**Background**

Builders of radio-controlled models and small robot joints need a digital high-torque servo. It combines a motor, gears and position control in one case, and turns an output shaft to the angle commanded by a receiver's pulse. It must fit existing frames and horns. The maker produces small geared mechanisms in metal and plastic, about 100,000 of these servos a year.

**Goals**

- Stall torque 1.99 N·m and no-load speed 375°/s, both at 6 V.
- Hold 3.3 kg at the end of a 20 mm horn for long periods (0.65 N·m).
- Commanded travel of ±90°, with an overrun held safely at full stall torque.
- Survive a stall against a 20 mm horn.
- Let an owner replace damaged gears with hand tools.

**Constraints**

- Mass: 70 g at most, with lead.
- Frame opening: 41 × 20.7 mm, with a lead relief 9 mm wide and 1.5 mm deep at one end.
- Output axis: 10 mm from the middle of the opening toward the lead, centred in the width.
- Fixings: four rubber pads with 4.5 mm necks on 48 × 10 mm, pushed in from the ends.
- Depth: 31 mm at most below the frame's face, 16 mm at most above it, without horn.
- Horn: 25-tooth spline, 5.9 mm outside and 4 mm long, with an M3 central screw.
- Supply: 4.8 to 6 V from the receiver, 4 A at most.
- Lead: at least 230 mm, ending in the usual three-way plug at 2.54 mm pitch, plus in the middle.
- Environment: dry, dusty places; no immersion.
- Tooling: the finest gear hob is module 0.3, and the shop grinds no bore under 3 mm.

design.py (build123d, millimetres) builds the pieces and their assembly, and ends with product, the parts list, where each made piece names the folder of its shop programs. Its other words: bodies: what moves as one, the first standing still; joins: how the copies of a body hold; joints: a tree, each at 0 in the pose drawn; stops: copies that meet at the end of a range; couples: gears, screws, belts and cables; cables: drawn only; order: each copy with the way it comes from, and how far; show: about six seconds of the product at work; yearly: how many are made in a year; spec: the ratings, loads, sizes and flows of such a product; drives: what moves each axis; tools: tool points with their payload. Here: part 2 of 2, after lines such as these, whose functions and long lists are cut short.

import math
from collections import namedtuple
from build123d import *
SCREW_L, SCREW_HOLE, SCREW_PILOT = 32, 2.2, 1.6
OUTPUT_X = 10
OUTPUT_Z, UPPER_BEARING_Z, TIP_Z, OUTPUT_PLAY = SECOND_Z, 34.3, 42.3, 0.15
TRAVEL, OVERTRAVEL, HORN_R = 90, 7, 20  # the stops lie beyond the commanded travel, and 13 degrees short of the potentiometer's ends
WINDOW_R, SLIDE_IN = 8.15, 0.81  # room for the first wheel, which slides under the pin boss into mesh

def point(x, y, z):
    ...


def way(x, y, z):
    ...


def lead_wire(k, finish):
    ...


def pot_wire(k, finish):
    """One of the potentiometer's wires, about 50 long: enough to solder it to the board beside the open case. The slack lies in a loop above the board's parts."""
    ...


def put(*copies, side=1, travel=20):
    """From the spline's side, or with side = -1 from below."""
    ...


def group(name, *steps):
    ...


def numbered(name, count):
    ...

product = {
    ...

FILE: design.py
    # 11.1 mN m x 243 = 2.7 N m at stall; greased teeth and pins pass 0.8 of it, and 0.74 is enough. 15200 rpm against the train's drag / 243 = 375 degrees a second
    "drives": [{"joint": "output", "by": ["Motor-1", "Motor shaft-1"], "rated": 0.65, "peak": 1.99, "speed": 375, "brake": False}],
    # What it holds for long at the end of a horn; the horn comes loose in the bag, so the point is given on the output gear
    "tools": [{"on": "Output gear-1", "at": point(OUTPUT_X + HORN_R, 0, TIP_Z), "payload_kg": 3.3}],
    # Supply: one rail of 4.8 to 6 V, 3.2 A at stall, from the receiver through the plug and the 22 AWG lead, whose orange wire brings the command pulse.
    # The board makes 3.3 V (10 mA) for controller and potentiometer. Motor: MOSFET bridge Q1 to Q4, through its tabs, which are soldered into the board.
    # Potentiometer: the controller's analogue input, by three 30 AWG wires. There is no brake and no stop circuit;
    # the controller eases the motor off when the potentiometer stands still under full drive for two seconds.
    "cables": [lead_wire(-1, "#f0a030 plastic"), lead_wire(0, "#d83a34 plastic"), lead_wire(1, "#5a3430 plastic"),
               pot_wire(-1, "black plastic"), pot_wire(0, "white plastic"), pot_wire(1, "red plastic")],
    "order": [
        {"put": ["Gear deck-1"]},
        put("Pin bush-1", "Short pin-1"),
        group("motor", ["Motor-1", "Motor shaft-1"], put("Motor pinion-1", travel=6)),
        put("@motor", side=-1),
        put(*numbered("Motor screw", 2)),
        put("Potentiometer-1", "Potentiometer shaft-1", side=-1),  # with its wires soldered on
        put(*numbered("Potentiometer screw", 2), side=-1),
        put("Middle case-1", side=-1, travel=25),  # the wires hang 40 out of its mouth
        # Wires and lead, with the grommet threaded on, are soldered to the board while it lies beside the case. The board is then folded
        # onto the motor's tabs, which are soldered from its open side, and a neutral pulse centres the potentiometer.
        put("Control board-1", "Grommet-1", side=-1, travel=10),
        # Each gear goes in with lithium grease, NLGI 2 with PTFE, in its bore, on its thrust faces and on its teeth: 0.3 g in all.
        group("gear 1", ["First wheel-1"], put("First pinion-1", travel=6)),
        {"put": ["@gear 1"], "path": [way(SLIDE_IN, 0, 0), way(0, 0, 15)]},
        put("Centre pin-1"),
        group("gear 2", ["Second wheel-1"], put("Second pinion-1", travel=6)),
        put("@gear 2"),
        group("output gear", ["Output gear-1"], put("Coupler-1", side=-1, travel=8), put("Lower bearing inner ring-1", "Lower bearing outer ring-1", side=-1, travel=6)),
        put("@output gear"),  # its lug at mid-travel
        group("gear 3", ["Third wheel-1"], put("Third pinion-1", side=-1, travel=6)),
        put("@gear 3"),
        put("Upper bearing inner ring-1", "Upper bearing outer ring-1", travel=12),
        group("cover", ["Gear cover-1"], put("Pin bush-2", "Pin bush-3", side=-1, travel=12)),
        put("@cover"),
        put("Bottom cover-1", side=-1, travel=12),
        put(*numbered("Case screw", 4), side=-1, travel=SCREW_L + 4),
        {"put": ["Plug housing-1", *numbered("Plug contact", 3)], "from": [0, 0, 1], "travel": 10},  # it comes crimped to the lead, which is fitted with the grommet
    ],
    "show": [{"move": {"output": 60}, "seconds": 1}, {"move": {"output": -60}, "seconds": 1.4}, {"move": {"output": TRAVEL}, "seconds": 1.4},
             {"move": {"output": -TRAVEL}, "seconds": 1.6}, {"move": {"output": 0}, "seconds": 1}],
    "spec": {
        "grams": 62, "volts": 6, "watts": 19.2, "mates": [["Output gear-1", "M3"]],
        "loads": [{"joint": "output", "newton_metres": 1.99}],
    },
}
